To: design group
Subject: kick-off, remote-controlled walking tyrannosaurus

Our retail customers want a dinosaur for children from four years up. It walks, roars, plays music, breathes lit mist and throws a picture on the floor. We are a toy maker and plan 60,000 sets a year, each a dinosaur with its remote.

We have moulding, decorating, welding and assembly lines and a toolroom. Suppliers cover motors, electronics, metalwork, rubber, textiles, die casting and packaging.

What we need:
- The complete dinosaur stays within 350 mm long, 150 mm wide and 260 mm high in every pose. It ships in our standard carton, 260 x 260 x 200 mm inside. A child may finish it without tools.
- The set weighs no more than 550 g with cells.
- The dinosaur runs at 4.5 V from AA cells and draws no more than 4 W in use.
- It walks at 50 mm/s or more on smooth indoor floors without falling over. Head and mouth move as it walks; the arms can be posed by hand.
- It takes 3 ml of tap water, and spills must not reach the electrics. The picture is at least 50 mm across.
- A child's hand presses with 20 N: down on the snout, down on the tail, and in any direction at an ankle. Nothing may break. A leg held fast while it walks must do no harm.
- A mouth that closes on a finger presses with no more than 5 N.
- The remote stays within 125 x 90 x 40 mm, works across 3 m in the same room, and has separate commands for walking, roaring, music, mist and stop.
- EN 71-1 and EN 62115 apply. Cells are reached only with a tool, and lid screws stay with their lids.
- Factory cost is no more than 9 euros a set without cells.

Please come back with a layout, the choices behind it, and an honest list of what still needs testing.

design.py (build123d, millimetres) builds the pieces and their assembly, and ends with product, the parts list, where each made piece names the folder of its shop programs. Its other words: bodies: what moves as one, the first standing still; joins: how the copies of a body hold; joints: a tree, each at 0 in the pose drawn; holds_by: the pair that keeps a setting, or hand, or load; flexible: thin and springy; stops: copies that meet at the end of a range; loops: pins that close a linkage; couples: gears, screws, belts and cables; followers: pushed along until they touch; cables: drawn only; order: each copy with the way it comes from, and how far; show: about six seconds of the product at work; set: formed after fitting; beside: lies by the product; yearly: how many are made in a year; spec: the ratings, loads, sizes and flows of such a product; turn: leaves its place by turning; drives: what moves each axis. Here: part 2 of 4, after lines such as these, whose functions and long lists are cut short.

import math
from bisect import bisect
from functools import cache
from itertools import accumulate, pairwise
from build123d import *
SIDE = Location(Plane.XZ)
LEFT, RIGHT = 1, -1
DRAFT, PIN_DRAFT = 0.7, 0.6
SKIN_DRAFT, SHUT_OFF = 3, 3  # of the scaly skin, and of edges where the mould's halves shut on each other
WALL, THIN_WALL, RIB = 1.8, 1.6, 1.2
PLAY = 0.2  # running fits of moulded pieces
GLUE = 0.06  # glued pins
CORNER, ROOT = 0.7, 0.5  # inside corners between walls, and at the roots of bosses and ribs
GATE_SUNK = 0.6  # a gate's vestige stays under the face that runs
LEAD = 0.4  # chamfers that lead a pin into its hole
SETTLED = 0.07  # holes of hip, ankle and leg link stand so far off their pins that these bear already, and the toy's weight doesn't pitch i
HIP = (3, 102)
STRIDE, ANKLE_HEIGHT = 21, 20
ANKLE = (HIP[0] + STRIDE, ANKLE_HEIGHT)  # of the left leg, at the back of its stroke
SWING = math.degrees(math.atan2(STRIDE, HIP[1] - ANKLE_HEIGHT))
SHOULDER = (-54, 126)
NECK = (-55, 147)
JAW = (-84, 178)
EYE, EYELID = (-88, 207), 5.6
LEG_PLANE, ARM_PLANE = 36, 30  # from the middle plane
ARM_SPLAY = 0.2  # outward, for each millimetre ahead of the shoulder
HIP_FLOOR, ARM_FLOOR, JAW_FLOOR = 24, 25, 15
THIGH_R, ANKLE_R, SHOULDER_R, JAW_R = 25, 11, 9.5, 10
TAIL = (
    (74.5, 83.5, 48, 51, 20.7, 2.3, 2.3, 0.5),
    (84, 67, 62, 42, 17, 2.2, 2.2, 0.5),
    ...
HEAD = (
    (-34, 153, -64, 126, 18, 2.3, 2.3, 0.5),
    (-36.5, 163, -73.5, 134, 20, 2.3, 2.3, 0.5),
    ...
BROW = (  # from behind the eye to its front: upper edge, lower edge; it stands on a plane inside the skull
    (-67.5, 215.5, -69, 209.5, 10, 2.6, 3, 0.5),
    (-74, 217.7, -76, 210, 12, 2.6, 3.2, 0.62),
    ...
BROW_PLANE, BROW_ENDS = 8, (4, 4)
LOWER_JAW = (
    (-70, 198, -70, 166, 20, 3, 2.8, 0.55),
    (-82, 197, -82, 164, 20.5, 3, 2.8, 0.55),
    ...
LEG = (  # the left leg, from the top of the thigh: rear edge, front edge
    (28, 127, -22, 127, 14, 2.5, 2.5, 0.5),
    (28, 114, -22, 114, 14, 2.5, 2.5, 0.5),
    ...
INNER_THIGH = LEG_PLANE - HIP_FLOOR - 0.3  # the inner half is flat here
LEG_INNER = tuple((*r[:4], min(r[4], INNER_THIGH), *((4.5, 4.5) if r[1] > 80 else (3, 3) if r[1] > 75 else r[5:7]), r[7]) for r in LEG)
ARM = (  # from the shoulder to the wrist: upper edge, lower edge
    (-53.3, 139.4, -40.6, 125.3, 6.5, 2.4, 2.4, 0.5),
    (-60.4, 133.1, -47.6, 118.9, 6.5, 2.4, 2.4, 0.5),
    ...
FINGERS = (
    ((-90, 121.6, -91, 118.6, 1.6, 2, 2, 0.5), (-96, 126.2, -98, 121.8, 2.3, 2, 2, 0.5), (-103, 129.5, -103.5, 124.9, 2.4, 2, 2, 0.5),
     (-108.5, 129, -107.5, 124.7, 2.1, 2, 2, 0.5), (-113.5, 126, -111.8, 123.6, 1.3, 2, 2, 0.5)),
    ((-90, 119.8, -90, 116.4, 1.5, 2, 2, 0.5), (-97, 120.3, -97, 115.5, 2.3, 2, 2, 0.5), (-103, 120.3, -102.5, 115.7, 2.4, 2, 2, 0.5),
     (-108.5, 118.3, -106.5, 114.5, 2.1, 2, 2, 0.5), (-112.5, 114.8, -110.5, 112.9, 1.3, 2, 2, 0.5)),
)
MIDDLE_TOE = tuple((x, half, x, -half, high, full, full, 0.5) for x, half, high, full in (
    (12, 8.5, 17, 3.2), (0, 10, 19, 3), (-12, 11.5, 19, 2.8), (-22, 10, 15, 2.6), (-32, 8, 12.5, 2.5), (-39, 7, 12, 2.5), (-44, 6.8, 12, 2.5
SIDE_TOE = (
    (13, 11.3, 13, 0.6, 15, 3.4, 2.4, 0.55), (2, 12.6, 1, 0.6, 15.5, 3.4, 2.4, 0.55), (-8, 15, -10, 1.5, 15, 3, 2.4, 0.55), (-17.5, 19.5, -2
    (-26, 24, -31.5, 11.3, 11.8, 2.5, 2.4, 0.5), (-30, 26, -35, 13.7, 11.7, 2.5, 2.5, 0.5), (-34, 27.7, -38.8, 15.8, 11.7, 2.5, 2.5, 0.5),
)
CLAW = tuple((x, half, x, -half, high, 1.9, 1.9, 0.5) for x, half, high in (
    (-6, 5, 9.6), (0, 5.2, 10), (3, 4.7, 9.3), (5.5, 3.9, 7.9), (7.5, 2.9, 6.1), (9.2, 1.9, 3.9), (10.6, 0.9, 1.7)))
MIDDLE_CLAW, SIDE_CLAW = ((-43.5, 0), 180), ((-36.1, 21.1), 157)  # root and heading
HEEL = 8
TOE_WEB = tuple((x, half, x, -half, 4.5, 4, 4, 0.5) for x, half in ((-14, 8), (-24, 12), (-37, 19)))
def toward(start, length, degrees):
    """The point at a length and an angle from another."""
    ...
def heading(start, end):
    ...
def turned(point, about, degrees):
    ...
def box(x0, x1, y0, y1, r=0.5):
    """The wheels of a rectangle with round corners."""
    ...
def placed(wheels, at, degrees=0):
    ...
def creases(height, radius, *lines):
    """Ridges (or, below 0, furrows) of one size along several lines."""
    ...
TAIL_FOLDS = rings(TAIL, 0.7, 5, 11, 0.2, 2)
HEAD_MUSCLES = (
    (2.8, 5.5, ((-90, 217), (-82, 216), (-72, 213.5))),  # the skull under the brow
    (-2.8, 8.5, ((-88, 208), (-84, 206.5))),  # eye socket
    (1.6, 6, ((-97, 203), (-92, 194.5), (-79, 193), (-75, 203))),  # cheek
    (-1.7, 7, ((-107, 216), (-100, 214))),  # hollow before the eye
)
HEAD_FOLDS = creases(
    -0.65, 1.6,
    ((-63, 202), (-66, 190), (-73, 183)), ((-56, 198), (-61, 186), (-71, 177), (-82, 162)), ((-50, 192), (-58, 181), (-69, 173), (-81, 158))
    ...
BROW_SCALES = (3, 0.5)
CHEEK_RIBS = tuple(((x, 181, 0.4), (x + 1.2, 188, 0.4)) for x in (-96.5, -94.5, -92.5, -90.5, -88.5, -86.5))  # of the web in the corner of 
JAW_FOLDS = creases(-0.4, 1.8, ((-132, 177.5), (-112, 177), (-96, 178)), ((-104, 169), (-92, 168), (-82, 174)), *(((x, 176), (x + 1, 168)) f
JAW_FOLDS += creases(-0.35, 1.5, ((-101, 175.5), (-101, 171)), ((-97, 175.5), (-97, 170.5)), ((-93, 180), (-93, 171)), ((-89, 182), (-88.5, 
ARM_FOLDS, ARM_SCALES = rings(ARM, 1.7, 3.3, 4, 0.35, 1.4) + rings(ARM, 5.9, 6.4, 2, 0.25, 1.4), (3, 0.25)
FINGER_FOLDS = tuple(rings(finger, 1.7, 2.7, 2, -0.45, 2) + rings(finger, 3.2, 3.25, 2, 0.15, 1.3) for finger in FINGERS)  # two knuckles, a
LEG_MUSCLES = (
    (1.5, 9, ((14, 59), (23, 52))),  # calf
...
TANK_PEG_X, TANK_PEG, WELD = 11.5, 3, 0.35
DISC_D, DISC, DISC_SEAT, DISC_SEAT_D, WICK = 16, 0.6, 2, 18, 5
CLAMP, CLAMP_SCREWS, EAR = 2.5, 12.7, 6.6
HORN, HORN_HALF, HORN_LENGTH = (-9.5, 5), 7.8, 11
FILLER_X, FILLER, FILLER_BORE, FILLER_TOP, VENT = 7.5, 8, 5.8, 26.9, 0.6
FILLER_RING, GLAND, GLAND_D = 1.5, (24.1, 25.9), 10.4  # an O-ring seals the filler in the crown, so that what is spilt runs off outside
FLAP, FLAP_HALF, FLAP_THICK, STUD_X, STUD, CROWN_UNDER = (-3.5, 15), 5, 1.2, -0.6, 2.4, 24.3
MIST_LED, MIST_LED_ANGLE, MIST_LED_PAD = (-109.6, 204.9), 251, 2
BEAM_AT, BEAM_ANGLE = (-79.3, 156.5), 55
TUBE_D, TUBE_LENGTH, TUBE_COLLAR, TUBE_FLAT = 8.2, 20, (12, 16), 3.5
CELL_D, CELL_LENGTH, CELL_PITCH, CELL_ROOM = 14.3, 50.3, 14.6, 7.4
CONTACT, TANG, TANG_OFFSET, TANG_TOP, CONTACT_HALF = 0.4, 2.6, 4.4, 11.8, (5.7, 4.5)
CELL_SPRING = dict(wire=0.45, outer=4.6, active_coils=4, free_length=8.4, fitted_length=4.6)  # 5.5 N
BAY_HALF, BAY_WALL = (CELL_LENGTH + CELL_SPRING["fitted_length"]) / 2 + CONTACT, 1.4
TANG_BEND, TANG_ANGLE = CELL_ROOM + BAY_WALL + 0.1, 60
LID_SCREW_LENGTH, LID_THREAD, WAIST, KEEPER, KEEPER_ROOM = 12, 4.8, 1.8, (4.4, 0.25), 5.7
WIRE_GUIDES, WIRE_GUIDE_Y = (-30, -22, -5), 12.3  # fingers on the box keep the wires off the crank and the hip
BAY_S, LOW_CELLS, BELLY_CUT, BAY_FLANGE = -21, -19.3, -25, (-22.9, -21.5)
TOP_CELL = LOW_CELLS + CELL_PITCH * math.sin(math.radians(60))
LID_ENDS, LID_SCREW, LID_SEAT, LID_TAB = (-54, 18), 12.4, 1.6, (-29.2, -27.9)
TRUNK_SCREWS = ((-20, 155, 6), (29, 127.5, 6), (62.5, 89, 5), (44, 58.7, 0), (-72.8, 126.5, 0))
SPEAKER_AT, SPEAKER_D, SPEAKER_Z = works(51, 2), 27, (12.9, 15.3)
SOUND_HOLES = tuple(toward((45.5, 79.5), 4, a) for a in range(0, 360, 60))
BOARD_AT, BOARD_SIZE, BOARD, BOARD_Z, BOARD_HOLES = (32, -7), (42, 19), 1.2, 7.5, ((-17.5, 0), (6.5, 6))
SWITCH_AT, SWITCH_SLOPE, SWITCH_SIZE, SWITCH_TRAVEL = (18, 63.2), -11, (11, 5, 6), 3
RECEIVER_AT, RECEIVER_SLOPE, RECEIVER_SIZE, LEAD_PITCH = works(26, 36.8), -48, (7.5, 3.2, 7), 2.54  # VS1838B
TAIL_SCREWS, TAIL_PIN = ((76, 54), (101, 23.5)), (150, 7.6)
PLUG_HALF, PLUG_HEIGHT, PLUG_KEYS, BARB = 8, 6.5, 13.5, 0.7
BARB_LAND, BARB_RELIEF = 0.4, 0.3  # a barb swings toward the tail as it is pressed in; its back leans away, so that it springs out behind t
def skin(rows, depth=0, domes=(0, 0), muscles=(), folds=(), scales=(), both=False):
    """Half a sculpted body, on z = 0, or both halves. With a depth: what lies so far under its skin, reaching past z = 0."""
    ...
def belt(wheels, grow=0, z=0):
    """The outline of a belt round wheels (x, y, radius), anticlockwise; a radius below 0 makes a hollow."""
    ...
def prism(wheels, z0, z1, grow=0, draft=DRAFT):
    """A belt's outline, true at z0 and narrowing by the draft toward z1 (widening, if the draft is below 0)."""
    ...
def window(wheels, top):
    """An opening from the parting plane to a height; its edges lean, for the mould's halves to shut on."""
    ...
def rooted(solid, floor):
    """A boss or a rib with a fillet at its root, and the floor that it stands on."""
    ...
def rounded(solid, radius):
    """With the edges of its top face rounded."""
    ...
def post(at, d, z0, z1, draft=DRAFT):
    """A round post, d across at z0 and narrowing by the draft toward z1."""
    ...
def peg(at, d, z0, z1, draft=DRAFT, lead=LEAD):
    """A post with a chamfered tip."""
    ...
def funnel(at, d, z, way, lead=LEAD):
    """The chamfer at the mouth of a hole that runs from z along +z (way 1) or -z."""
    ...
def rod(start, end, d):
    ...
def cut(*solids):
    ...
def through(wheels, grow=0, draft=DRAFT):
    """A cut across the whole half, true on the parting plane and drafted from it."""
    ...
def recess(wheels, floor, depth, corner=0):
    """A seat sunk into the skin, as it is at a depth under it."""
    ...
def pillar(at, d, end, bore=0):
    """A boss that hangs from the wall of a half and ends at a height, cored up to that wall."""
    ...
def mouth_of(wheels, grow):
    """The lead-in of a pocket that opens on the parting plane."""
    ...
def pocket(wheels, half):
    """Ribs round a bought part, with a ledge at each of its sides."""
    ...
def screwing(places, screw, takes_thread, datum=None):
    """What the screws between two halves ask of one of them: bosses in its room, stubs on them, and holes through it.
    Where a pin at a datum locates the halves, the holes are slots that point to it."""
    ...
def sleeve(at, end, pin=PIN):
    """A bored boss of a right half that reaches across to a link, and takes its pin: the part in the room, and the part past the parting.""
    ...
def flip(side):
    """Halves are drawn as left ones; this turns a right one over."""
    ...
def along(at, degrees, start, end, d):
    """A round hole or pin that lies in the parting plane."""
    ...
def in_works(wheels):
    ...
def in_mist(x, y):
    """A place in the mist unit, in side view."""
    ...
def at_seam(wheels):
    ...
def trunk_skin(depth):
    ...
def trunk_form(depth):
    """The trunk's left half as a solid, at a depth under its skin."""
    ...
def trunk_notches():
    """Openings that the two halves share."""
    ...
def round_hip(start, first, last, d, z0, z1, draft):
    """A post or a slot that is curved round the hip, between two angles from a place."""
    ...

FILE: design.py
def trunk_half(side):
    bosses, spigots, holes = screwing(TRUNK_SCREWS, BIG, side == LEFT)
    shoulder, link_seat = LOW_CELLS + CELL_ROOM + BAY_WALL + 0.1, LEG_PLANE - LINK / 2 - 0.1
    receiver = placed(box(-RECEIVER_SIZE[0] / 2, RECEIVER_SIZE[0] / 2, -RECEIVER_SIZE[1], 3, 0.6), RECEIVER_AT, RECEIVER_SLOPE)
    inside = [
        *bosses,
        pillar(HIP, STUB + 4, HIP_BUSH), pillar(SHOULDER, ARM_PEG + 3.6, ARM_BOSS), pillar(NECK, NECK_PIN + 2.4, NECK_SHOULDER),
        *(pillar(works(*at), CASE_PEG + 2.6, CASE_OUTSIDE + 0.05, CASE_PEG + 0.15) for at in CASE_PEGS),
        *(prism(in_works(box(s - 4, s + 4, shoulder, shoulder + RIB)), 10.5, 45, draft=-0.5) for s in (-40, -14)),
        pocket(placed(box(-SWITCH_SIZE[0] / 2, SWITCH_SIZE[0] / 2, 0, SWITCH_SIZE[1], 1.4), SWITCH_AT, SWITCH_SLOPE), SWITCH_SIZE[2] / 2),
        prism(receiver, -1, 45, RIB, -DRAFT) - [prism(receiver, -2, 46, 0.2, PIN_DRAFT), mouth_of(receiver, 0.15)],
        prism(placed(box(-RIB / 2, RIB / 2, -13, 13), toward(HIP, STUB / 2 + 1.6, 180)), HIP_BUSH + 0.2, 45, draft=-0.5),  # a rib under the link's post
    ]
    with BuildPart() as half:
        add(trunk_form(0))
        if side == LEFT:
            inside += [pillar(works(BOARD_AT[0] + x, BOARD_AT[1] - y), SMALL["boss"] - 0.6, BOARD_Z, SMALL["pilot"]) for x, y in BOARD_HOLES]
            inside += [pillar(SPEAKER_AT, SPEAKER_D + 2.4, SPEAKER_Z[0]) - post(SPEAKER_AT, SPEAKER_D - 1.8, 10, 46),
                       pillar(ANCHOR, SLEEVE - 1.3, JAW_LINK_Z[1] + 0.1)]
        else:
            inside.append(sleeve(ANCHOR, 0.1 - JAW_LINK_Z[0])[0])
        cut(trunk_form(WALL) - inside)
        add([*spigots, peg(NECK, NECK_PIN, NECK_SHOULDER, 16), peg(HIP_STOP, HIP_STOP_D, HIP_FLOOR, HIP_STOP_TOP),
             round_hip(LINK_TOP, -LINK_POST_ARC, LINK_POST_ARC, LINK_POST, HIP_FLOOR, link_seat, PIN_DRAFT) + peg(LINK_TOP, LINK_PIN + 0.02, link_seat, link_seat + LINK + 1.2, lead=0.9)])
        if side == LEFT:
            add(peg(ANCHOR, PIN + 0.04, JAW_LINK_Z[1] + 1, 2, lead=0.7))
            cut(post(SPEAKER_AT, SPEAKER_D + 0.1, 12, SPEAKER_Z[1], 0), *(post(at, 1.5, 16, 35, 0) for at in SOUND_HOLES))
        else:
            add(sleeve(ANCHOR, 0.1 - JAW_LINK_Z[0])[1])
        cut(*holes, post(toward(HIP, SETTLED, 90), STUB + PLAY, HIP_BUSH, 30, -PIN_DRAFT), post(SHOULDER, ARM_PEG + PLAY, ARM_BOSS, 30, -PIN_DRAFT), post(NECK, 2.6, 15, 23))
        cut(post(HIP_STOP, 2.6, HIP_FLOOR - WALL - 1, HIP_STOP_TOP - 1.5), funnel(toward(HIP, SETTLED, 90), STUB + PLAY + 0.08, HIP_FLOOR, -1, 0.3),
            *(funnel(works(*at), CASE_PEG + 0.15, CASE_OUTSIDE + 0.05, 1) for at in CASE_PEGS))
        cut(*trunk_notches())
        flip(side)
    return half.part


def make_trunk_left():
    return trunk_half(LEFT)


def make_trunk_right():
    return trunk_half(RIGHT)


@cache
def tail_form(depth):
    return skin(TAIL, depth, (0, 4.5), (), TAIL_FOLDS, TAIL_SCALES) - through(at_seam(box(-40, 0.05, -40, 40)), depth)


def tail_plug():
    """An arrowhead that clicks into the trunk, and two keys."""
    tip, hook = -13, -WALL - PLAY
    crest = hook - 0.1 - BARB_RELIEF
    parts = [prism(at_seam(box(tip, 1, -1.9, 1.9)), 0, PLUG_HEIGHT), *(prism(at_seam(box(-3, 1, y - 1.5, y + 1.5)), 0, 3) for y in (-PLUG_KEYS, PLUG_KEYS))]
    for way in (1, -1):
        arm = ((tip + 1.2, 1, 1), (tip + 1.2, 3.6, 0.6), (crest - BARB_LAND, PLUG_HALF + BARB, 0.1), (crest, PLUG_HALF + BARB, 0.1), (hook + 0.05, PLUG_HALF, -0.05),
               (-0.9, PLUG_HALF - 0.35, 0.3), (-0.9, PLUG_HALF - 1, 0.3), (hook - 1.2, PLUG_HALF - 2, -0.6), (tip + 2.9, 2.2, -0.6))
        parts.append(prism(at_seam(tuple((x, y * way, r) for x, y, r in arm[::-way])), 0, PLUG_HEIGHT - 1.5))
    return parts


def tail_half(side):
    bosses, spigots, holes = screwing(TAIL_SCREWS, SMALL, side == LEFT)
    with BuildPart() as half:
        add(tail_form(0))
        cut(tail_form(THIN_WALL) - [*bosses, pillar(TAIL_PIN, 3.2, -1) if side == LEFT else pillar(TAIL_PIN, 4.4, -1, 2 + PLAY)])
        add([*spigots, *tail_plug()])
        if side == LEFT:
            add(post(TAIL_PIN, 2, 0, -3))
        else:
            cut(*holes)
        flip(side)
    return half.part


def make_tail_left():
    return tail_half(LEFT)


def make_tail_right():
    return tail_half(RIGHT)


# ---------------------------------------------------------------- head and jaw


@cache
def head_form(depth):
    brow = skin(BROW, depth, BROW_ENDS, (), (), BROW_SCALES).moved(Pos(0, 0, BROW_PLANE))
    body = skin(HEAD, depth, (0, 2.5), HEAD_MUSCLES, HEAD_FOLDS, HEAD_SCALES) + brow
    body -= [through(MOUTH, depth), recess(JAW_RECESS, JAW_FLOOR, depth, CORNER), recess(((*EYE, EYE_D / 2 + 0.1),), EYE_FLOOR, depth)]
    return body if depth else body - through(NECK_BASE, draft=SHUT_OFF)


def head_notches():
    """For the horn, the filler with its O-ring, the flap with its stud and a scoop for a nail, the LED and the projector."""
    upward = lambda x, *span: along(in_mist(x, 0), MIST_SLOPE + 90, *span)
    on_crown = lambda solid: SIDE.inverse() * MIST * solid
    return [window(placed(box(-HORN_LENGTH - 0.2, -1.4, HORN[0] - 0.1, HORN[1] + 1.2), MIST_AT, MIST_SLOPE), HORN_HALF + 0.1),
            upward(FILLER_X, 20, GLAND[1], GLAND_D), upward(FILLER_X, 20, FILLER_TOP + 1, FILLER + 0.15), upward(STUD_X, 20, FILLER_TOP + 1, STUD),
            on_crown(prism(flap_outline(), FILLER_TOP, FILLER_TOP + 5, 0.2, 0)), on_crown(post((FLAP[1] + 1.2, 0), 6, FILLER_TOP - 0.6, FILLER_TOP + 5, 0)),
            along(MIST_LED, MIST_LED_ANGLE, -MIST_LED_PAD - 1, 4, 3 + GLUE), along(BEAM_AT, BEAM_ANGLE, -7, TUBE_LENGTH, TUBE_D + 0.2)]


def rod_hollow():
    """The boss of the rod's pin is cored from outside, where the trunk hides it."""
    return post(ROD_PIN, 3.2, ROD_Z[1] + 1.7, 25, -DRAFT)


def head_half(side):
    bosses, spigots, holes = screwing(HEAD_SCREWS, SMALL, side == LEFT)
    cradle = [prism(placed(box(a, a + RIB, -6.3, 6.3), BEAM_AT, BEAM_ANGLE), -1, 45, draft=-0.5) for a in (TUBE_COLLAR[0] - RIB - 0.15, TUBE_COLLAR[1] + 0.15)]
    rod_seat = pillar(ROD_PIN, ROD_PIN_D + 2.4, ROD_Z[1] + 0.1) if side == LEFT else sleeve(ROD_PIN, 0.1 - ROD_Z[0], ROD_PIN_D)[0]
    inside = [*bosses, *cradle, rod_seat, pillar(NECK, NECK_BUSH, 16), pillar(in_mist(TANK_PEG_X, 0), TANK_PEG + 2.2, TANK_HALF + 0.1, TANK_PEG + 0.15),
              prism(placed(box(FLAP[0] - 1.5, FLAP[1] + 5.5, CROWN_UNDER, 40), MIST_AT, MIST_SLOPE), -1, 45, draft=-0.5),
              prism(placed(box(-MIST_LED_PAD, 1, -2.8, 2.8), MIST_LED, MIST_LED_ANGLE), -1, 45, draft=-0.5)]
    if side == LEFT:
        inside += [pillar(toward(WIRE_GRIP, GRIP_GAP / 2 + 1.25, a), 2.4, 0.3) for a in (0, 180)]
        inside.append(prism(((*toward(NECK, NECK_PIN / 2 + 1.3, heading(NECK, ROD_PIN)), 1), (*ROD_PIN, 1)), ROD_Z[1] + 0.6, 45, draft=-0.5))  # a web from the rod's pin to the neck's bush
    with BuildPart() as half:
        add(head_form(0))
        cut(head_form(THIN_WALL) - inside)
        add([*spigots, post(NECK, NECK_BUSH - 0.5, 18.5, NECK_SHOULDER, 3)])
        cut(post(NECK, NECK_BUSH + 1, NECK_SHOULDER - PLAY, 25, -SKIN_DRAFT))  # the face that runs on the trunk's boss is clear of scales
        if side == LEFT:
            add(peg(ROD_PIN, ROD_PIN_D + 0.04, ROD_Z[1] + 1, 3, lead=0.7))
            cut(rod_hollow())
        else:
            add(sleeve(ROD_PIN, 0.1 - ROD_Z[0], ROD_PIN_D)[1])
        sweep_room = (*JAW_PIN, SLEEVE / 2 + 0.3), (*turned(JAW_PIN, JAW, -22), SLEEVE / 2 + 0.3)
        cut(*holes, post(NECK, NECK_PIN + PLAY, 10, 25, 0), post(JAW, JAW_PEG + PLAY, 10, 25, 0), post(EYE, EYE_STEM + GLUE, 12, 25, 0),
            prism(sweep_room, 12, JAW_FLOOR + 1, draft=0), funnel(NECK, NECK_PIN + PLAY, NECK_SHOULDER - PLAY, -1), funnel(in_mist(TANK_PEG_X, 0), TANK_PEG + 0.15, TANK_HALF + 0.1, 1))
        cut(*head_notches(), *(prism(rib, JAW_FLOOR - 0.3, JAW_FLOOR + 0.5, draft=-10) for rib in CHEEK_RIBS))
        if side == LEFT:
            add(prism(placed(box(TUBE_COLLAR[1] + 0.2, TUBE_COLLAR[1] + 0.1 + RIB, -3.2, 3.2, 0.2), BEAM_AT, BEAM_ANGLE), TUBE_FLAT + 0.1, TUBE_D / 2 + 0.5, draft=0))
        flip(side)
    return half.part


def make_head_left():
    return head_half(LEFT)


def make_head_right():
    return head_half(RIGHT)


@cache
def jaw_form(depth):
    return skin(LOWER_JAW, depth, (0, 10), (), JAW_FOLDS, JAW_SCALES) & prism(JAW_OUTLINE, -2, 30, -depth)


def jaw_notches():
    """Room for the head between the cheeks, and holes for the tongue's pegs."""
    cheek = JAW_FLOOR + 0.3
    return [window(((*JAW, JAW_R + 1.3), (-92.4, 181.8, 7.9)), cheek), window(box(-87.5, -66, 156, 200), cheek),
            *(along((x, JAW_DECK), 90, -2.5, 1, TONGUE_PEG + GLUE) for x in TONGUE_PEGS)]


def jaw_half(side):
    bosses, spigots, holes = screwing(JAW_SCREWS, SMALL, side == LEFT)
    cheek = JAW_FLOOR + 0.3
    with BuildPart() as half:
        add(jaw_form(0))
        cut(jaw_form(THIN_WALL) - bosses)
        cut(*jaw_notches())
        add([*spigots, post(JAW, JAW_PEG + 2, 19.6, cheek), peg(JAW, JAW_PEG + 0.04, cheek, JAW_FLOOR - 3)])
        if side == LEFT:
            add([post(JAW_PIN, SLEEVE - 1.1, 19.3, JAW_LINK_Z[1] + 0.1), peg(JAW_PIN, PIN + 0.04, JAW_LINK_Z[1] + 1, 1, lead=0.7)])
        else:
            add(post(JAW_PIN, SLEEVE + 0.3, 19.3, 0.1 - JAW_LINK_Z[0], PIN_DRAFT) - [post(JAW_PIN, PIN + 0.12, -JAW_LINK_Z[0], 17.5, PIN_DRAFT), funnel(JAW_PIN, PIN + 0.1, 0.1 - JAW_LINK_Z[0], 1, 0.3)])
        cut(*holes, post(JAW, 1.9, JAW_FLOOR - 4, 18.5))
        flip(side)
    return half.part


def make_jaw_left():
    return jaw_half(LEFT)


def make_jaw_right():
    return jaw_half(RIGHT)


def tooth(d, point, length, root):
    """It stands on the lip's level, with its root below."""
    with BuildPart() as fang:
        with BuildSketch(Plane.XZ):
            with BuildLine():
                Polyline((0.3, length), (0, length), (0, -root), (d / 2 + 0.04, -root), (d / 2, length - point))
                TangentArc((d / 2, length - point), (0.3, length), tangent=(-0.12, 1))
            make_face()
        revolve(axis=Axis.Z)
    return fang.part


def horseshoe(line):
    """A row's line round the whole mouth."""
    return Edge.make_spline([(x, -y, z) for x, y, z in line[:0:-1]] + list(line))


def tooth_row(line, root, count, d, point, front, back):
    """Teeth at even steps, which get shorter toward the back."""
    row, steps = horseshoe(line), [(k + 0.5) / count for k in range(count)]
    return [Pos(row @ t) * tooth(d, point, front + (back - front) * (2 * t - 1) ** 2, root) for t in steps]


def gum(line, width, ends):
    """The outline of the strip that joins the teeth of a row, from the middle of its first tooth to that of its last."""
    row, steps = horseshoe([(x, y, 0) for x, y, _ in line]), [ends + (1 - 2 * ends) * k / 40 for k in range(41)]
    outside, inside = (Edge.make_spline([row @ t + (row % t).cross(Vector(0, 0, way * width / 2)) for t in steps]) for way in (1, -1))
    return Face(Wire([outside, inside, *(Edge.make_line(outside @ t, inside @ t) for t in (0, 1))]))


def palate(grow):
    """The mouth's room, both halves of it, as the upper teeth see it: they point along +z."""
    half = prism(MOUTH, 0, 35, grow, -DRAFT)
    return TEETH.inverse() * (half + half.mirror(Plane.XY))


def make_upper_teeth():
    """A horseshoe of close, even teeth that lies against the palate, just inside the lip."""
    with BuildPart() as teeth:
        extrude(gum(UPPER_ROW, GUM, 0.5 / UPPER_TEETH["count"]), amount=8, both=True)
        cut(palate(-TOOTH_BAND))
        add(tooth_row(UPPER_ROW, 1.5, **UPPER_TEETH))
        add(palate(0), mode=Mode.INTERSECT)
    return teeth.part


def make_lower_teeth():
    """A comb of small teeth round the plate that carries the tongue."""
    row, ends = horseshoe(LOWER_ROW), 0.5 / LOWER_TEETH["count"]
    with BuildPart() as teeth:
        with BuildSketch():
            Polygon(*(row @ (k / 14) for k in range(15)), align=None)
            with Locations((LOWER_ROW[-1][0], 0)):  # a tab for the gate
                RectangleRounded(1.4, 6, 0.5)
        extrude(amount=TOOTH_BAND, dir=(0, 0, 1))
        extrude(gum(LOWER_ROW, GUM - 0.4, ends), amount=2.6, dir=(0, 0, 1))
        add(tooth_row(LOWER_ROW, 0, **LOWER_TEETH))
        with Locations(*((x, 0) for x in TONGUE_PEGS)):
            Hole((TONGUE_PEG + GLUE) / 2)
    return teeth.part


def make_tongue():
    with BuildPart() as tongue:
        add(skin(TONGUE, 0, (3, 5), (), creases(-0.6, 2, ((-105, 0), (-124, 0)))))
        add([post((x, 0), TONGUE_PEG, 0, -TOOTH_BAND - THIN_WALL - 0.5, 0) for x in TONGUE_PEGS])
    return tongue.part


def make_eye():
    """A ball in the ring of its lids."""
    ball = (2.8, 1.8)
    with BuildPart() as eye:
        with BuildSketch(Plane.XZ):
            with BuildLine():
                Polyline((0, 3.2), (0, 1), (1.2, 1), (1.3, -2), (EYE_STEM / 2, -2), (EYE_STEM / 2, 0), (EYE_D / 2, 0))
                TangentArc((0, 3.2), ball, tangent=(1, 0))
                TangentArc((EYE_D / 2, 0), ball, tangent=(-0.05, 1))
            make_face()
        revolve(axis=Axis.Z)
    return eye.part


# ---------------------------------------------------------------- arms


def splayed(solid):
    return solid.transform_geometry(Matrix([[1, 0, 0, 0], [0, 1, 0, 0], [-ARM_SPLAY, 0, 1, ARM_SPLAY * SHOULDER[0]]]))


def arm_hollow():
    return prism(((*SHOULDER, 6.6), (-62.5, 117.5, 2.4)), -7, 1.6, draft=2)


def arm(side):
    seat, end = ARM_FLOOR - ARM_PLANE, ARM_PEG_END - ARM_PLANE
    with BuildPart() as limb:
        add(splayed(skin(ARM, 0, (SHOULDER_R, 6), (), ARM_FOLDS, ARM_SCALES, both=True)))
        add([splayed(skin(finger, 0, (0, 1.5), (), folds, both=True)) for finger, folds in zip(FINGERS, FINGER_FOLDS)])
        cut(prism(box(-70, -40, 110, 140), seat, -12, draft=0), arm_hollow())
        add(post(SHOULDER, ARM_PEG + 0.22, 2, end, PIN_DRAFT))
        cut(post(SHOULDER, SMALL["pilot"] + 0.05, end, 1, PIN_DRAFT))
        flip(side)
    return limb.part


def make_left_arm():
    return arm(LEFT)


def make_right_arm():
    return arm(RIGHT)


# ---------------------------------------------------------------- legs and feet


@cache
def leg_form(depth, outer):
    if outer:
        return skin(LEG, depth, (THIGH_R, ANKLE_R), LEG_MUSCLES, LEG_FOLDS, THIGH_SCALES)
    return skin(LEG_INNER, depth, (THIGH_R, ANKLE_R), LEG_MUSCLES, SHIN_SCUTES + TENDONS)


def leg_notches():
    """The slot for the foot's lug, whose ends stop a foot that is forced, and the room in which the lug's nose swings."""
    slot = placed(((-13, -2, 0.5), (-10, -14, 0.5), (13, -14, 0.5), (13, -6, 0.5), (0, 0, -3.6)), ANKLE)
    return [window(slot, LUG / 2 + 0.4), post(ANKLE, 2 * (LUG_NOSE + 0.45), -1, LUG / 2 + 0.3) - post(ANKLE, ANKLE_PIN + 3.4, -1, LUG, 0)]


def outer_leg(side):
    """Screws hold it to the inner half at the thigh; the pins of hock and ankle are glued."""
    bosses, spigots, _ = screwing(LEG_SCREWS, SMALL, True)
    guides = [pillar(at, 3.4, LINK / 2 + PLAY) for at in LINK_GUIDES]
    with BuildPart() as half:
        add(leg_form(0, True))
        cut(leg_form(THIN_WALL, True) - [*bosses, *guides, pillar(HOCK_PIN, 3.6, -1), pillar(ANKLE, ANKLE_PIN + 2.1, LUG / 2 + PLAY)])
        cut(*leg_notches())
        add([*spigots, peg(HOCK_PIN, HOCK_PIN_D, 0, -4), peg(ANKLE, ANKLE_PIN + 0.05, LUG / 2 + PLAY, -7.4, PIN_DRAFT)])
        cut(post(ANKLE, 1.8, -7.4, 7.5, PIN_DRAFT))
        flip(side)
    return half.part


def hip_spline(z0, z1, grow=0):
    """The six teeth on the end of the leg's stub, true at their tip z0; they bear 2 N m."""
    tip = STUB / 2 - 0.15
    teeth = [prism(placed(box(-tip, tip, -SPLINE_TOOTH / 2, SPLINE_TOOTH / 2, 0.3), (0, 0), a), z0, z1, grow, -PIN_DRAFT) for a in (0, 60, 120)]
    return post((0, 0), SPLINE_ROOT + 2 * grow, z0, z1, -PIN_DRAFT) + teeth


def ribbed_room(bosses):
    """The hollow of an inner half, round the stub's cored boss and its ribs: they carry a leg that is pulled sideways."""
    ribs = [prism(((*HIP, RIB / 2), (*end, RIB / 2)), STUB_FOOT, INNER_THIGH, draft=-0.5) for end in STUB_RIBS]
    foot = pillar(HIP, STUB, STUB_FOOT) + ribs - post(HIP, STUB - 2 * RIB, STUB_FOOT - 1, INNER_THIGH + 1, PIN_DRAFT)
    room = leg_form(THIN_WALL, False) - [*bosses, foot]
    wall = room.faces().sort_by(SortBy.AREA)[-1]
    return room.fillet(ROOT, [edge for edge in wall.edges() if (edge @ 0.5).Z > STUB_FOOT + ROOT])


def inner_leg(side):
    """Drawn with z toward the trunk."""
    bosses, _, holes = screwing(LEG_SCREWS, SMALL, False, ANKLE)
    guides = [pillar(at, 3.4, LINK / 2 + PLAY) for at in LINK_GUIDES]
    shoulder, end = LEG_PLANE - HIP_BUSH + PLAY, LEG_PLANE - LEVER_SOCKET
    spline = hip_spline(end, shoulder) & peg((0, 0), STUB + 0.4, shoulder, end, 0, 0.7)
    with BuildPart() as half:
        add(leg_form(0, False))
        cut(ribbed_room(bosses) - [*guides, pillar(HOCK_PIN, HOCK_PIN_D + 2.3, -1, HOCK_PIN_D + HOCK_GLUE), pillar(ANKLE, ANKLE_PIN + 2.1, LUG / 2 + PLAY, ANKLE_PIN - GLUE)])
        add([post(HIP, STUB + 0.08, INNER_THIGH - 1, shoulder), Location((*HIP, 0), (0, 0, CRANK_ANGLE - 90 + TRUNK_SLOPE + SWING)) * spline])
        slots = [round_hip(LINK_TOP, -LINK_POST_ARC - 1, LINK_POST_ARC + 2 * SWING + 1, LINK_POST + 0.6, 8, 13, 0), round_hip(HIP_STOP, 0, 2 * SWING, HIP_STOP_D + 0.4, 6, 13, 0)]
        cut(*holes, *leg_notches(), *slots, post(HIP, BIG["pilot"] + 0.05, end, 5, PIN_DRAFT), funnel(HOCK_PIN, HOCK_PIN_D + HOCK_GLUE, 0, 1, 0.3), funnel(ANKLE, ANKLE_PIN, LUG / 2 + PLAY, 1, 0.3))
        flip(-side)
    return half.part


def make_left_leg_outer():
    return outer_leg(LEFT)


def make_left_leg_inner():
    return inner_leg(LEFT)


def make_right_leg_outer():
    return outer_leg(RIGHT)


def make_right_leg_inner():
    return inner_leg(RIGHT)


def strap(points, widths, z0, z1):
    """A flat link through points, as wide at each as given."""
    wheels = [(*at, width / 2) for at, width in zip(points, widths)]
    bars = [prism(pair, z0, z1, draft=0) for pair in pairwise(wheels)]
    return bars[0] + bars[1:] if bars[1:] else bars[0]


def make_leg_link():
    """As long as the leg from hip to ankle, so that the sole stays level. The toy's weight presses it with 4 N.
    Its two bows give 0.04 mm a newton: a foot that is forced 30 degrees to its stop puts about 80 N into it, and 42 MPa."""
    top = toward(LINK_TOP, SETTLED, 90)
    with BuildPart() as link:
        add(strap(LINK_PATH, LINK_WIDTHS, -LINK / 2, LINK / 2))
        fillet([edge for edge in link.edges().filter_by(Axis.Z) if edge.is_interior], 6)
        cut(post(top, LINK_PIN + 0.16, -LINK, LINK, 0), post(toward(LINK_FOOT, SETTLED, 270), AXLE + 0.16, -LINK, LINK, 0),
            *(funnel(top, LINK_PIN + 0.16, -way * LINK / 2, way) for way in (1, -1)))
    return link.part


@cache
def foot_form(depth):
    claw = skin(CLAW[:5], depth, (0, 3)) if depth else skin(CLAW, 0, (0, 0.8))
    middle, side = (skin(rows, depth, (0, CLAW_COLLAR), (), folds) + claw.moved(Location((*root, 0), (0, 0, turn)))
                    for rows, folds, (root, turn) in ((MIDDLE_TOE, MIDDLE_TOE_FOLDS, MIDDLE_CLAW), (SIDE_TOE, SIDE_TOE_FOLDS, SIDE_CLAW)))
    body = middle + [side, side.mirror(Plane.XZ), skin(TOE_WEB, depth, (0, 3))]
    z = ANKLE_HEIGHT - FOOT_LIFT
    return body - [rod((0, -20, z), (0, 20, z), 2 * (ANKLE_R + 0.6 + depth)), prism(box(HEEL, 30, -30, 30), -1, 30, depth, -2)]

def foot_cores(reach=5):
    """The holes across the lug: the ankle's, and the link pin's."""
    z = ANKLE_HEIGHT - FOOT_LIFT
    return [rod((0, -reach, z - SETTLED), (0, reach, z - SETTLED), ANKLE_PIN + PLAY), rod((-LINK_OFFSET, -reach, z), (-LINK_OFFSET, reach, z), AXLE - 0.02)]


def axle_slot(x, z, open_at):
    """It takes an axle that lies at the height z, and opens upward or downward."""
    return Pos(x, 0, 0) * Rot(90, 0, 0) * prism(((0, z, AXLE / 2 + 0.07), (0, open_at, AXLE / 2 + 0.12)), -AXLE_LENGTH / 2 - PLAY, AXLE_LENGTH / 2 + PLAY, draft=0)


def make_foot():
    ribs = [prism(box(ROLLER_AT - 3.5, HEEL, way * 5.3 - 1.2, way * 5.3 + 1.2), SOLE, 25, draft=-0.5) for way in (1, -1)]
    z = ANKLE_HEIGHT - FOOT_LIFT
    with BuildPart() as foot:
        add(foot_form(0))
        for y in (-LUG / 2, LUG / 2 - CHEEK):
            add(Solid.make_loft([belt(box(front, rear, y, y + CHEEK), grow, level) for front, rear, grow, level in (
                (-ANKLE_R - 1.2, 4.2, 0.1, 7), (-ANKLE_R - 1.2, 4.2, 0.01, z - 2.5), (-LUG_NOSE, 4.2, 0, z - 2.4), (-LUG_NOSE, 4.2, -0.03, z + 1.2), (-6.2, 2.2, -0.06, z + 4.1))], ruled=True))
        cut(foot_form(THIN_WALL) - [*ribs, *(pillar(at, SMALL["boss"] - 0.6, SOLE_PAD, SMALL["pilot"]) for at in SOLE_SCREWS)])
        cut(*foot_cores(), axle_slot(ROLLER_AT, AXLE_Z, 0), axle_slot(PAWL_AT, AXLE_Z, 0), axle_slot(HEEL_AT, HEEL_Z, 0))
    return foot.part


def make_sole():
    with BuildPart() as sole:
        add(prism(((4.5, -5.3, 1.5), (4.5, 5.3, 1.5), (-10, 13, -3), (-21, 12.5, 3.6), (-30.5, 5, 2), (-30.5, -5, 2), (-21, -12.5, 3.6), (-10, -13, -3)), 0, SOLE, draft=0))
        add([post(at, 7, SOLE, SOLE_PAD, 0) for at in SOLE_SCREWS])
        for front, rear in ((ROLLER_AT - ROLLER_D / 2 - 0.3, PAWL_AT + 2.2), (HEEL_AT - HEEL_D / 2 - 0.3, HEEL_AT + HEEL_D / 2 + 0.3)):
            cut(prism(box(front, rear, -ROLLER_HALF - PLAY, ROLLER_HALF + PLAY), 0, SOLE, draft=0))
        cut(axle_slot(HEEL_AT, HEEL_Z, 5))
        for at in SOLE_SCREWS:
            cut(post(at, SMALL["well"], 0, SOLE_SEAT, 0), post(at, SMALL["clear"], 0, SOLE_PAD, 0))
    return sole.part


def bar(sides, across, z0, z1):
    """A square or a hexagon, by its size across the flats."""
    corners = [(*toward((0, 0), across / 2 / math.cos(math.pi / sides), 360 * (k + 0.5) / sides), z0) for k in range(sides)]
    return Solid.extrude(Face(Wire.make_polygon(corners)), (0, 0, z1 - z0))


def roller_well():
    """Round the bore, in the end that is gated."""
    return post((0, 0), ROLLER_WELL, ROLLER_HALF, ROLLER_HALF - GATE_SUNK, 10)


def make_roller():
    """Its ratchet lets it turn anticlockwise only, which is forward."""
    step = 360 / RATCHET_TEETH
    with BuildPart() as roller:
        with BuildSketch(Plane.XY.offset(RATCHET_Z)):
            Polygon(*(toward((0, 0), r, PAWL_BITES + step * (k + part)) for k in range(RATCHET_TEETH)
                      for r, part in ((RATCHET_TIP, 0.2), (RATCHET_TIP, 0.35), (RATCHET_ROOT, 1.05), (RATCHET_ROOT, 1.2))), align=None)
        extrude(amount=ROLLER_HALF - RATCHET_Z)
        add(bar(6, ROLLER_HUB, RATCHET_Z, -ROLLER_HALF))
        cut(roller_well())
        Hole(AXLE / 2 + 0.06)
    return roller.part


def make_heel_roller():
    with BuildPart() as roller:
        Cylinder(HEEL_D / 2, 2 * ROLLER_HALF)
        chamfer(roller.edges().filter_by(GeomType.CIRCLE), LEAD)
        cut(roller_well())
        Hole(AXLE / 2 + 0.06)
    return roller.part


def make_tyre():
    with BuildPart() as tyre:
        Cylinder(ROLLER_D / 2, ROLLER_HALF + RATCHET_Z - 0.1, align=(Align.CENTER, Align.CENTER, Align.MIN))
        cut(bar(6, ROLLER_HUB - 0.1, 0, 2 * ROLLER_HALF))
    return tyre.part


def make_pawl():
    """Its weight lays it on the front roller's ratchet."""
    tip = toward((ROLLER_AT - PAWL_AT, 0), RATCHET_ROOT + 0.64, PAWL_BITES - 1.5)
    with BuildPart() as pawl:
        add(strap(((0, 0), (-6.4, 4.9), tip), (3.2, 1.6, 1), RATCHET_Z + 0.3, ROLLER_HALF))
        add([post((0, 0), 3, RATCHET_Z + 0.3, -ROLLER_HALF), post((0, 0), AXLE, -AXLE_LENGTH / 2, AXLE_LENGTH / 2, 0)])
    return pawl.part


# ---------------------------------------------------------------- gearbox


def spur(teeth, shift, z0, z1):
    """An involute gear of 20 degrees with a tooth on +x; the wheels' teeth are thinned by the backlash."""
    pitch, slope = MODULE * teeth / 2, math.radians(20)
    base, root, tip = pitch * math.cos(slope), pitch + MODULE * (shift - 1.3), pitch + MODULE * (shift + 1)
    involute = lambda r: math.sqrt(max((r / base) ** 2 - 1, 0)) - math.acos(min(base / r, 1))
    half = lambda r: math.degrees((math.pi / 2 + 2 * shift * math.tan(slope) - BACKLASH / MODULE * (teeth > PINION)) / teeth + involute(pitch) - involute(r))
    foot, edges = max(base, root), []
    for k in range(teeth):
        point = lambda r, way, k=k: (*toward((0, 0), r, 360 * k / teeth + way * half(r)), z0)
        for way in (-1, 1):
            edges.append(Edge.make_three_point_arc(*(point(r, way) for r in (foot, (foot + tip) / 2, tip))))
            if root < base:
                edges.append(Edge.make_line(point(root, way), point(base, way)))
        edges += [Edge.make_line(point(tip, -1), point(tip, 1)), Edge.make_line(point(root, 1), point(root, -1, k + 1))]
    return Solid.extrude(Face(Wire(edges)), (0, 0, z1 - z0))


def radial_teeth(count, first, radii, z, height, widths):
    """Teeth on a face. widths: at the root and at the tip, each at the inner and the outer radius."""
    outline = lambda level, pair: Wire.make_polygon([(r, way * w / 2, level) for r, w, way in zip((*radii, *radii[::-1]), (*pair, *pair[::-1]), (-1, -1, 1, 1))])
    one = Solid.make_loft([outline(z, widths[0]), outline(z + height, widths[1])], ruled=True)
    return [Rot(0, 0, first + 360 * k / count) * one for k in range(count)]


def dogs(z, height, first):
    """The clutch's teeth; they mesh with their like."""
    radii, slope = (CLUTCH_SLEEVE / 2 + 0.5, CLUTCH_D / 2 - 0.4), DOG_HEIGHT * math.tan(math.radians(DOG_FLANK))
    middle = [2 * r * math.tan(math.pi / DOGS / 2) - 0.04 for r in radii]
    return radial_teeth(DOGS, first, radii, z, height, ([w + slope for w in middle], [w - slope for w in middle]))


def square_hole(mouth, end):
    """A hole for the crank shaft's square, and its lead-in."""
    outline = lambda across, z: Wire.make_polygon([(x * across / 2, y * across / 2, z) for x, y in ((1, 1), (-1, 1), (-1, -1), (1, -1))])
    return bar(4, SQUARE_HOLE, mouth, end), Solid.make_loft([outline(SQUARE_HOLE + 0.5, mouth), outline(SQUARE_HOLE, mouth + math.copysign(LEAD, end - mouth))], ruled=True)


def make_pinion():
    with BuildPart() as pinion:
        add(spur(PINION, SHIFT, 0, PINION_LENGTH))
        cut(post((0, 0), PINION_BORE, 0, PINION_LENGTH - PINION_FLOOR, 0), funnel((0, 0), PINION_BORE, 0, 1, 0.3))
    return pinion.part


def gear_bore(at):
    """A gear's bore, with its lead-in at the end that meets the pin first."""
    low, high = GEAR_ENDS[at]
    return post((0, 0), GEAR_BORE, low, high, 0), funnel((0, 0), GEAR_BORE, high, -1, 0.2)


def make_crown_gear():
    pitch = MODULE * CROWN / 2
    with BuildPart() as gear:
        add(post((0, 0), 2 * pitch + 2.6, CROWN_Z, CROWN_Z + CROWN_DISC, 0))
        add(radial_teeth(CROWN, 0, (pitch - 0.3, pitch + 1.1), CROWN_Z, -CROWN_TOOTH, ((0.95, 0.95), (0.3, 0.25))))
        add(spur(PINION, SHIFT, GEAR_ENDS[CROWN_AT][0], CROWN_Z))
        cut(*gear_bore(CROWN_AT))
    return gear.part


def compound_gear(teeth, at, z):
    """Its pinion ends in a thrust collar, with a gap for the gate."""
    low, high = GEAR_ENDS[at]
    with BuildPart() as gear:
        add(spur(teeth, -SHIFT, z, z + WHEEL_FACE))
        add([spur(PINION, SHIFT, low + GATE_SUNK, z), post((0, 0), GEAR_HUB, high, z + WHEEL_FACE, -0.5), post((0, 0), GEAR_HUB, low + GATE_SUNK, low, 0)])
        cut(*gear_bore(at), prism(box(0, GEAR_HUB, -0.8, 0.8), low + GATE_SUNK, low, draft=-5))
    return gear.part


def make_second_gear():
    return compound_gear(SECOND, SECOND_AT, SECOND_Z)


def make_third_gear():
    return compound_gear(THIRD, THIRD_AT, THIRD_Z)


def make_output_gear():
    """It runs free on the clutch's sleeve and drives it by the dogs. Overloaded, it backs off against the spring: nothing has to slide on the square."""
    with BuildPart() as gear:
        add(spur(OUTPUT, -SHIFT, OUTPUT_Z, OUTPUT_Z + WHEEL_FACE))
        add(dogs(OUTPUT_Z + WHEEL_FACE, DOG_HEIGHT, 0))
        Hole(CLUTCH_SLEEVE / 2 + 0.04)
    return gear.part


def make_clutch():
    """Its sleeve carries the output gear and guides the spring; with the eccentric it fills the shaft from crank to crank."""
    seat, end = OUTPUT_Z - CLUTCH_LIFT, END_PLAY - CRANK_END
    with BuildPart() as clutch:
        add(post((0, 0), CLUTCH_D, CLUTCH_Z, CLUTCH_Z + CLUTCH_DISC, 0))
        add([post((0, 0), CLUTCH_SLEEVE + 0.1, CLUTCH_Z + CLUTCH_DISC, SECOND_Z), post((0, 0), CLUTCH_SLEEVE, CLUTCH_Z, seat, 0), peg((0, 0), CLUTCH_SLEEVE, seat, end, lead=0.2),
             *dogs(CLUTCH_Z, -DOG_HEIGHT, 180 / DOGS)])
        cut(*square_hole(SECOND_Z, seat), post((0, 0), SQUARE_HOLE * math.sqrt(2) + 0.05, seat, end, -PIN_DRAFT))
    return clutch.part


def coil(spring):
    with BuildPart() as tube:
        Cylinder(spring["outer"] / 2, spring["fitted_length"], align=(Align.CENTER, Align.CENTER, Align.MIN))
        Hole(spring["outer"] / 2 - spring["wire"])
    return tube.part


def make_clutch_spring():
    return coil(CLUTCH_SPRING)


def make_crank_shaft():
    """Its square drives clutch and eccentric and clocks both cranks, which are pressed on its knurled ends up to the shoulders."""
    with BuildPart() as shaft:
        Cylinder(SHAFT_END / 2, SHAFT_LENGTH)
        chamfer(shaft.edges().filter_by(GeomType.CIRCLE), 0.25)
        add(bar(4, SQUARE, -SQUARE_END, SQUARE_END))
    return shaft.part


def make_eccentric():
    centre = toward((0, 0), ECCENTRIC, ROD_ANGLE - CRANK_ANGLE)
    with BuildPart() as eccentric:
        add(post(centre, ECCENTRIC_D + 2.4, ROD_Z[0] - 0.1, ROD_Z[0] - 1.3, 0))
        add([post(centre, ECCENTRIC_D, ROD_Z[0] - 0.1, CRANK_END, 0), post((0, 0), 5.6, ROD_Z[0] - 1.3, SECOND_Z)])
        cut(*square_hole(CRANK_END, 0))
    return eccentric.part


def make_crank():
    with BuildPart() as crank:
        add(prism(((0, 0, JOURNAL / 2 + 1.2), (THROW, 0, CRANK_PIN / 2 + 1.5)), *CRANK_WEB, draft=0))
        add([post((0, 0), JOURNAL, CRANK_WEB[0], CRANK_END, 0), peg((THROW, 0), CRANK_PIN, CRANK_WEB[1], CRANK_TIP, 0, CRANK_TIP - LEVER_Z[1])])
        Hole(SHAFT_END / 2 - 0.04)
        cut(*square_hole(CRANK_END, SQUARE_END))
    return crank.part


def lever_socket():
    return hip_spline(LEVER_SOCKET, HIP_BUSH, 0.05)


def make_hip_lever():
    with BuildPart() as lever:
        add(prism(((0, 0, 6.5), (LEVER_SLOT[1][0], 0, 5.5)), *LEVER_Z, draft=0))
        add([post((0, 0), 12, LEVER_Z[0], LEVER_SOCKET - LEVER_FLOOR, 0), post((0, 0), 12, LEVER_Z[1], HIP_BUSH - PLAY, 0)])
        cut(prism(LEVER_SLOT, 15, 25, draft=0), prism(LEVER_SLOT, LEVER_Z[0], LEVER_Z[0] + 0.7, 0.6, 45), lever_socket(), post((0, 0), BIG["clear"], 10, 25, 0))
    return lever.part


def make_neck_rod():
    """Bowed, to pass over the battery box."""
    thick, small_eye = ROD_Z[1] - ROD_Z[0], (ROD_LENGTH, 0)
    with BuildPart() as link:
        with BuildSketch():
            SlotArc(Edge.make_three_point_arc((0, 0), (ROD_LENGTH / 2, -3), small_eye).trim(0, 1 - ROD_PIN_D / 2 / ROD_LENGTH), ROD_WIDTH)
            Circle(ECCENTRIC_D / 2 + 1.8)
            Circle((ECCENTRIC_D + PLAY) / 2, mode=Mode.SUBTRACT)
        extrude(amount=thick)
        add(peg(small_eye, ROD_PIN_D + 3.8, 0, thick, 0, ROD_CHAMFER))
        cut(post(small_eye, ROD_PIN_D + PLAY, 0, thick, 0))
    return link.part


def make_jaw_link():
    """Its waves give 0.7 mm a newton: the jaw can be forced to either stop."""
    length = math.dist(ANCHOR, JAW_PIN)
    levels = [0, *(WAVE_HEIGHT * (-1) ** k for k in range(WAVES)), -3.4]
    corners = [(WAVE_START + k * WAVE_PITCH, y) for k, pair in enumerate(pairwise(levels)) for y in pair]
    end = (corners[-1][0] + 3, levels[-1])
    with BuildPart() as link:
        with BuildSketch():
            with BuildLine():
                FilletPolyline((0, 0), *corners, end, radius=WAVE_PITCH / 2 - 0.1)
                offset(amount=WAVE_WIDTH / 2)
            make_face()
            SlotArc(Edge.make_three_point_arc(end, (length - 11, -2.8), (length, 0)), 3.2)
            with Locations((0, 0), (length, 0)):
                Circle(PIN / 2 + 1.5)
                Circle((PIN + PLAY) / 2, mode=Mode.SUBTRACT)
        extrude(amount=JAW_LINK_Z[1] - JAW_LINK_Z[0])
    return link.part


def case_form(side, depth):
    """A gearbox half at a depth under its outside, with z from its parting."""
    form = prism(CASE, -0.5 if depth else 0, CASE_OUTSIDE - side * MOTOR_Z - depth, CASE_WALL - depth)
    return rounded(form, CORNER) if depth else form


def case_notches(side):
    """For the motor's two bosses; on the left for the neck rod, on the right for the motor's tags with their wires."""
    s, t = MOTOR_FACE, CROWN_AT[1]
    notches = [along((s, t), 0, -3, 1, MOTOR_BOSSES[0] + 0.1)]
    if side == LEFT:
        return [*notches, along((s, t), 0, MOTOR_LENGTH - 1, MOTOR_LENGTH + 4, MOTOR_BOSSES[1] + 0.1), window(placed(box(7.5, 15, -7.6, 5), CRANK_AT, ROD_ANGLE), CASE_INSIDE - MOTOR_Z)]
    return [*notches, window(box(CASE_BACK - 1, CASE_BACK + 3, t - MOTOR_TAG[0] - 1.7, t + MOTOR_TAG[0] + 1.7), MOTOR_FLATS / 2)]


def case_half(side):
    floor, top = CASE_INSIDE - side * MOTOR_Z, CASE_OUTSIDE - side * MOTOR_Z
    bosses, spigots, holes = screwing(CASE_SCREWS, SMALL, side == LEFT)
    s, shoulders = MOTOR_FACE, {at: side * (ends[side == LEFT] - MOTOR_Z) + END_PLAY for at, ends in GEAR_ENDS.items()}
    bulkhead = prism(box(s - 1.5, s - 0.15, -5, 35), -1, 20, draft=-0.5)
    inside = [*bosses, *(pillar(at, 4.2, z) for at, z in shoulders.items())]
    if side == RIGHT:
        inside += [bulkhead, *(prism(box(s + x, s + x + RIB, -5, 35), MOTOR_FLATS / 2 + 0.05, 20, draft=-0.5) for x in (5, 18))]
        inside.append(pillar(CRANK_AT, CLUTCH_D + 3.2, MOTOR_Z - OUTPUT_Z + CLUTCH_LIFT, CLUTCH_D + 0.8))  # keeps the output gear in mesh while the clutch slips
    inside = [rooted(feature, floor) for feature in inside] + ([bulkhead] if side == LEFT else [])  # on the left the motor lies on the floor, against the bulkhead
    with BuildPart() as half:
        add(case_form(side, 0))
        add([post(CRANK_AT, JOURNAL + 3.4, top, top + CRANK_WEB[0] - CASE_OUTSIDE - PLAY, 0), *(peg(at, CASE_PEG, top, top + 3, 0, 0.6) for at in CASE_PEGS),
             *(post(at, 4.8, top, top + 0.7, 0) for at in shoulders),
             prism(((CASE_BACK - 1, CASE_LUG[1], 2.4), (*CASE_LUG, SMALL["boss"] / 2)), 0, 6.5 if side == LEFT else HEAD_SEAT)])
        cut(case_form(side, CASE_WALL) - inside)
        if spigots:
            add(spigots)
        cut(*holes, *case_notches(side), post(CASE_LUG, SMALL["pilot" if side == LEFT else "clear"], 0, 7, 0),
            post(CRANK_AT, JOURNAL + 0.1, floor - 1, 25, 0), funnel(CRANK_AT, JOURNAL + 0.1, top + CRANK_WEB[0] - CASE_OUTSIDE - PLAY, -1, 0.3),
            *(post(at, CASE_PEG - 2.6, top, top + 3, 0) for at in CASE_PEGS))
        for at, z in shoulders.items():
            bottom = floor + GEAR_PIN_LENGTH / 2 - CASE_INSIDE + 0.1
            cut(post(at, GEAR_PIN + 0.04, bottom, bottom - GEAR_PIN_SEAT, 0), post(at, GEAR_PIN + 0.04, bottom - GEAR_PIN_SEAT, 0, -PIN_DRAFT), funnel(at, GEAR_PIN + 0.04, z, 1))
        flip(side)
    return half.part


def make_gearbox_left():
    return case_half(LEFT)


def make_gearbox_right():
    return case_half(RIGHT)


# ---------------------------------------------------------------- cells and contacts


def bay(half_width, z0, z1, grow, flare=0):
    """The room for cells that lie along x, true at its far end z1; its long sides flare by so many degrees."""
    draft, spread = ((z1 + grow - z0) * math.tan(math.radians(angle)) for angle in (0.5, flare))
    room = Solid.make_loft([belt(box(-BAY_HALF, BAY_HALF, -half_width - wider, half_width + wider, CORNER + 0.1), more, z)
                            for wider, more, z in ((0, grow, z1 + grow), (spread, grow + draft, z0))], ruled=True)
    return rounded(room, CORNER + grow)


def bays(grow, mouth):
    """Two cells side by side, and the third over them; its room flares, to let it past their springs."""
    return [bay(WIDE_BAY, mouth, LOW_CELLS + CELL_ROOM, grow), bay(CELL_ROOM, mouth, TOP_CELL + CELL_ROOM, grow, 6)]


def tang_slit(end, y, z):
    """A slit in the ceiling z, against an end wall, that grips a contact's tang."""
    return Pos(end * (BAY_HALF - CONTACT / 2), y, z + 1) * Solid.make_box(CONTACT - 0.04, TANG - 0.06, 4, Plane((0.02 - CONTACT / 2, 0.03 - TANG / 2, -2)))


LOW_TANG = CELL_PITCH / 2 + TANG_OFFSET
WIDE_BAY = CELL_PITCH / 2 + CELL_ROOM


def keeper_room():
    return post((LID_SCREW - BAY_S, 0), KEEPER[0] + 0.3, BELLY_CUT, BELLY_CUT + KEEPER_ROOM)


def make_battery_box():
    mouth, low, high = BELLY_CUT, LOW_CELLS + CELL_ROOM, TOP_CELL + CELL_ROOM
    boss = (LID_SCREW - BAY_S, 0)
    with BuildPart() as holder:
        add(bays(BAY_WALL, BAY_FLANGE[0]))
        fillet([edge for edge in holder.edges().filter_by(Axis.X) if edge.is_interior], CORNER)
        add(prism(box(-BAY_HALF, BAY_HALF, -WIDE_BAY, WIDE_BAY), BAY_FLANGE[0], mouth, BAY_WALL + 0.1, 0))
        add(prism(box(-BAY_HALF - 3, boss[0] + 4.5, -WIDE_BAY - 3, WIDE_BAY + 3, 2), *BAY_FLANGE, draft=0))
        add([post(boss, BIG["boss"] + 0.6, BAY_FLANGE[0], mouth, 0), post(boss, BIG["boss"] + 0.8, BAY_FLANGE[1], mouth + LID_SCREW_LENGTH - LID_SEAT, 2)])
        add([prism(box(s - BAY_S - 1.5, s - BAY_S + 1.5, WIRE_GUIDE_Y, WIRE_GUIDE_Y + RIB), low + BAY_WALL, low + BAY_WALL + 5.5) for s in WIRE_GUIDES])
        cut(*bays(0, mouth - 1), post(boss, BIG["pilot"], mouth, mouth + LID_SCREW_LENGTH, 0), keeper_room())
        cut(*(tang_slit(end, y, z) for end in (-1, 1) for y, z in ((-LOW_TANG, low), (LOW_TANG, low), (TANG_OFFSET, high))))
    return holder.part


@cache
def lid_form(depth):
    """The belly between the ends of the opening, in the frame of BELLY."""
    trim = prism(box(LID_ENDS[0] + 0.3, LID_ENDS[1] - 0.3, -45, 45, 3), BELLY_CUT - 0.1 + 2 * depth, -45, -depth)
    thigh = (BELLY.inverse() * SIDE * recess(HIP_RECESS, HIP_FLOOR, depth)).rotate(Axis((0, -HIP_FLOOR, BELLY_CUT), (1, 0, 0)), 2)
    half = ((BELLY.inverse() * SIDE * trunk_skin(depth)) & trim) - thigh
    half &= Solid.make_box(120, 50, 50, Plane((-70, -50, -60)))
    return half + half.mirror(Plane.XZ)


def make_battery_lid():
    at, seat = (LID_SCREW, 0), BELLY_CUT - LID_SEAT
    ribs = [prism(box(s, s + RIB, -40, 40), LOW_CELLS - CELL_D / 2 - 0.2, -45, draft=-DRAFT) for s in (-36, -8)]
    with BuildPart() as lid:
        add(lid_form(0))
        cut(lid_form(WALL) - [*ribs, post(at, BIG["well"] + 2.2, -20, -45, -DRAFT)])
        add([prism(box(LID_ENDS[0] - 2.3, LID_ENDS[0] + 1, -4, 4), *LID_TAB, draft=0), post(at, BIG["boss"], BELLY_CUT - 0.1, BELLY_CUT, 0)])
        cut(post(at, BIG["well"], seat, -45, -DRAFT), post(at, BIG["clear"], -20, -30, 0))
    return lid.part


def contact_outline(kind):
    """Corners (x, y, radius) in the flat, round the first cell's axis; the tangs point up."""
    w, h = CONTACT_HALF
    tang = lambda right, y, top=TANG_TOP: [(right, y + top, 0.6), (right - TANG, y + top, 0.6), (right - TANG, y + h, 0.4)]
    if kind == "single":
        return [(-w, -h, 1), (w, -h, 1), *tang(w, 0), (-w, h, 1)]
    if kind == "double":
        left = -CELL_PITCH - w
        return [(left, -h, 1), (w, -h, 1), *tang(w, 0), (left + TANG, h, 0.4), (left + TANG, TANG_TOP, 0.6), (left, TANG_TOP, 0.6)]
    x, y = -CELL_PITCH / 2, TOP_CELL - LOW_CELLS
    return [(-w, -h, 1), (w, -h, 1), *tang(w, 0), (x + w, h, 0.4), *tang(x + w, y, CELL_ROOM + BAY_WALL + 0.6), (x - w, y + h, 1), (x - w, y - h, 1), (-w, y - h, 0.4)]


def flat_contact(kind):
    corners = contact_outline(kind)
    with BuildPart() as plate:
        with BuildSketch() as flat:
            Polygon(*(corner[:2] for corner in corners), align=None)
            for x, y, r in corners:
                fillet(flat.vertices().sort_by_distance((x, y, 0))[0], r)
        extrude(amount=CONTACT)
    return plate.part


def contact(kind):
    """As it is set: its long tangs are bent over behind the bay's ceiling."""
    radius, w = CONTACT, CONTACT_HALF[0]
    arc = math.radians(TANG_ANGLE) * (radius + CONTACT / 2)
    axis, flat = Axis((0, TANG_BEND, CONTACT + radius), (1, 0, 0)), flat_contact(kind)
    past = lambda left, y: Solid.make_box(TANG + 1, 5, 2, Plane((left - 0.5, y, -1)))
    with BuildPart() as plate:
        add(flat)
        for left in (w - TANG, -CELL_PITCH - w)[:2 if kind == "double" else 1]:
            cut(past(left, TANG_BEND))
            add(Solid.revolve(Face.make_rect(TANG, CONTACT, Plane((left + TANG / 2, TANG_BEND, CONTACT / 2), (1, 0, 0), (0, 1, 0))), TANG_ANGLE, axis))
            add((flat & past(left, TANG_BEND + arc)).moved(Pos(0, -arc)).rotate(axis, TANG_ANGLE))
    return plate.part


def make_single_contact():
    return contact("single")


def make_double_contact():
    return contact("double")


def make_stepped_contact():
    return contact("stepped")


def make_cell_spring():
    return coil(CELL_SPRING)


# ---------------------------------------------------------------- mist unit and projector

MIST = Pos(MIST_AT[0], 0, MIST_AT[1]) * Rot(0, -MIST_SLOPE, 0)
FACE = Rot(0, -90, 0)  # z is the way the mist blows, x is up
DISC_FACE = MIST * FACE
DISC_BACK = -(DISC_SEAT + DISC) / 2
TANK = box(0, TANK_LENGTH, -TANK_HALF, TANK_HALF, 1)
TANK_ROOM_X, TANK_ROOM_HALF = (TANK_FRONT, TANK_LENGTH - TANK_WALL), TANK_HALF - TANK_WALL
TANK_ROOM = box(*TANK_ROOM_X, -TANK_ROOM_HALF, TANK_ROOM_HALF, 1)


def tank_cores():
    """The disc's seat, the wick's hole and the clamp's pilot holes."""
    return [FACE * core for core in (post((0, 0), DISC_SEAT_D, 1, -DISC_SEAT, 0), post((0, 0), WICK, 1, -TANK_FRONT - 0.5, 0),
                                     *(post((0, y), SMALL["pilot"], 1, -EAR, 0) for y in (-CLAMP_SCREWS, CLAMP_SCREWS)))]


def make_tank():
    with BuildPart() as tank:
        add([*(prism(TANK, 0, z) for z in TANK_Z), prism(box(0, TANK_FRONT, -TANK_HALF, TANK_HALF, 1), 0, -DISC_SEAT_D / 2 - 1.2)])
        add(FACE * prism(((0, -CLAMP_SCREWS, 2.4), (0, CLAMP_SCREWS, 2.4)), 0, -EAR, draft=0))
        add([Rot(90, 0, 0) * peg((TANK_PEG_X, 0), TANK_PEG, 0, way * (TANK_HALF + 3), 0) for way in (1, -1)])
        cut(prism(TANK_ROOM, TANK_Z[1], TANK_Z[0] + TANK_WALL), *tank_cores())
    return tank.part
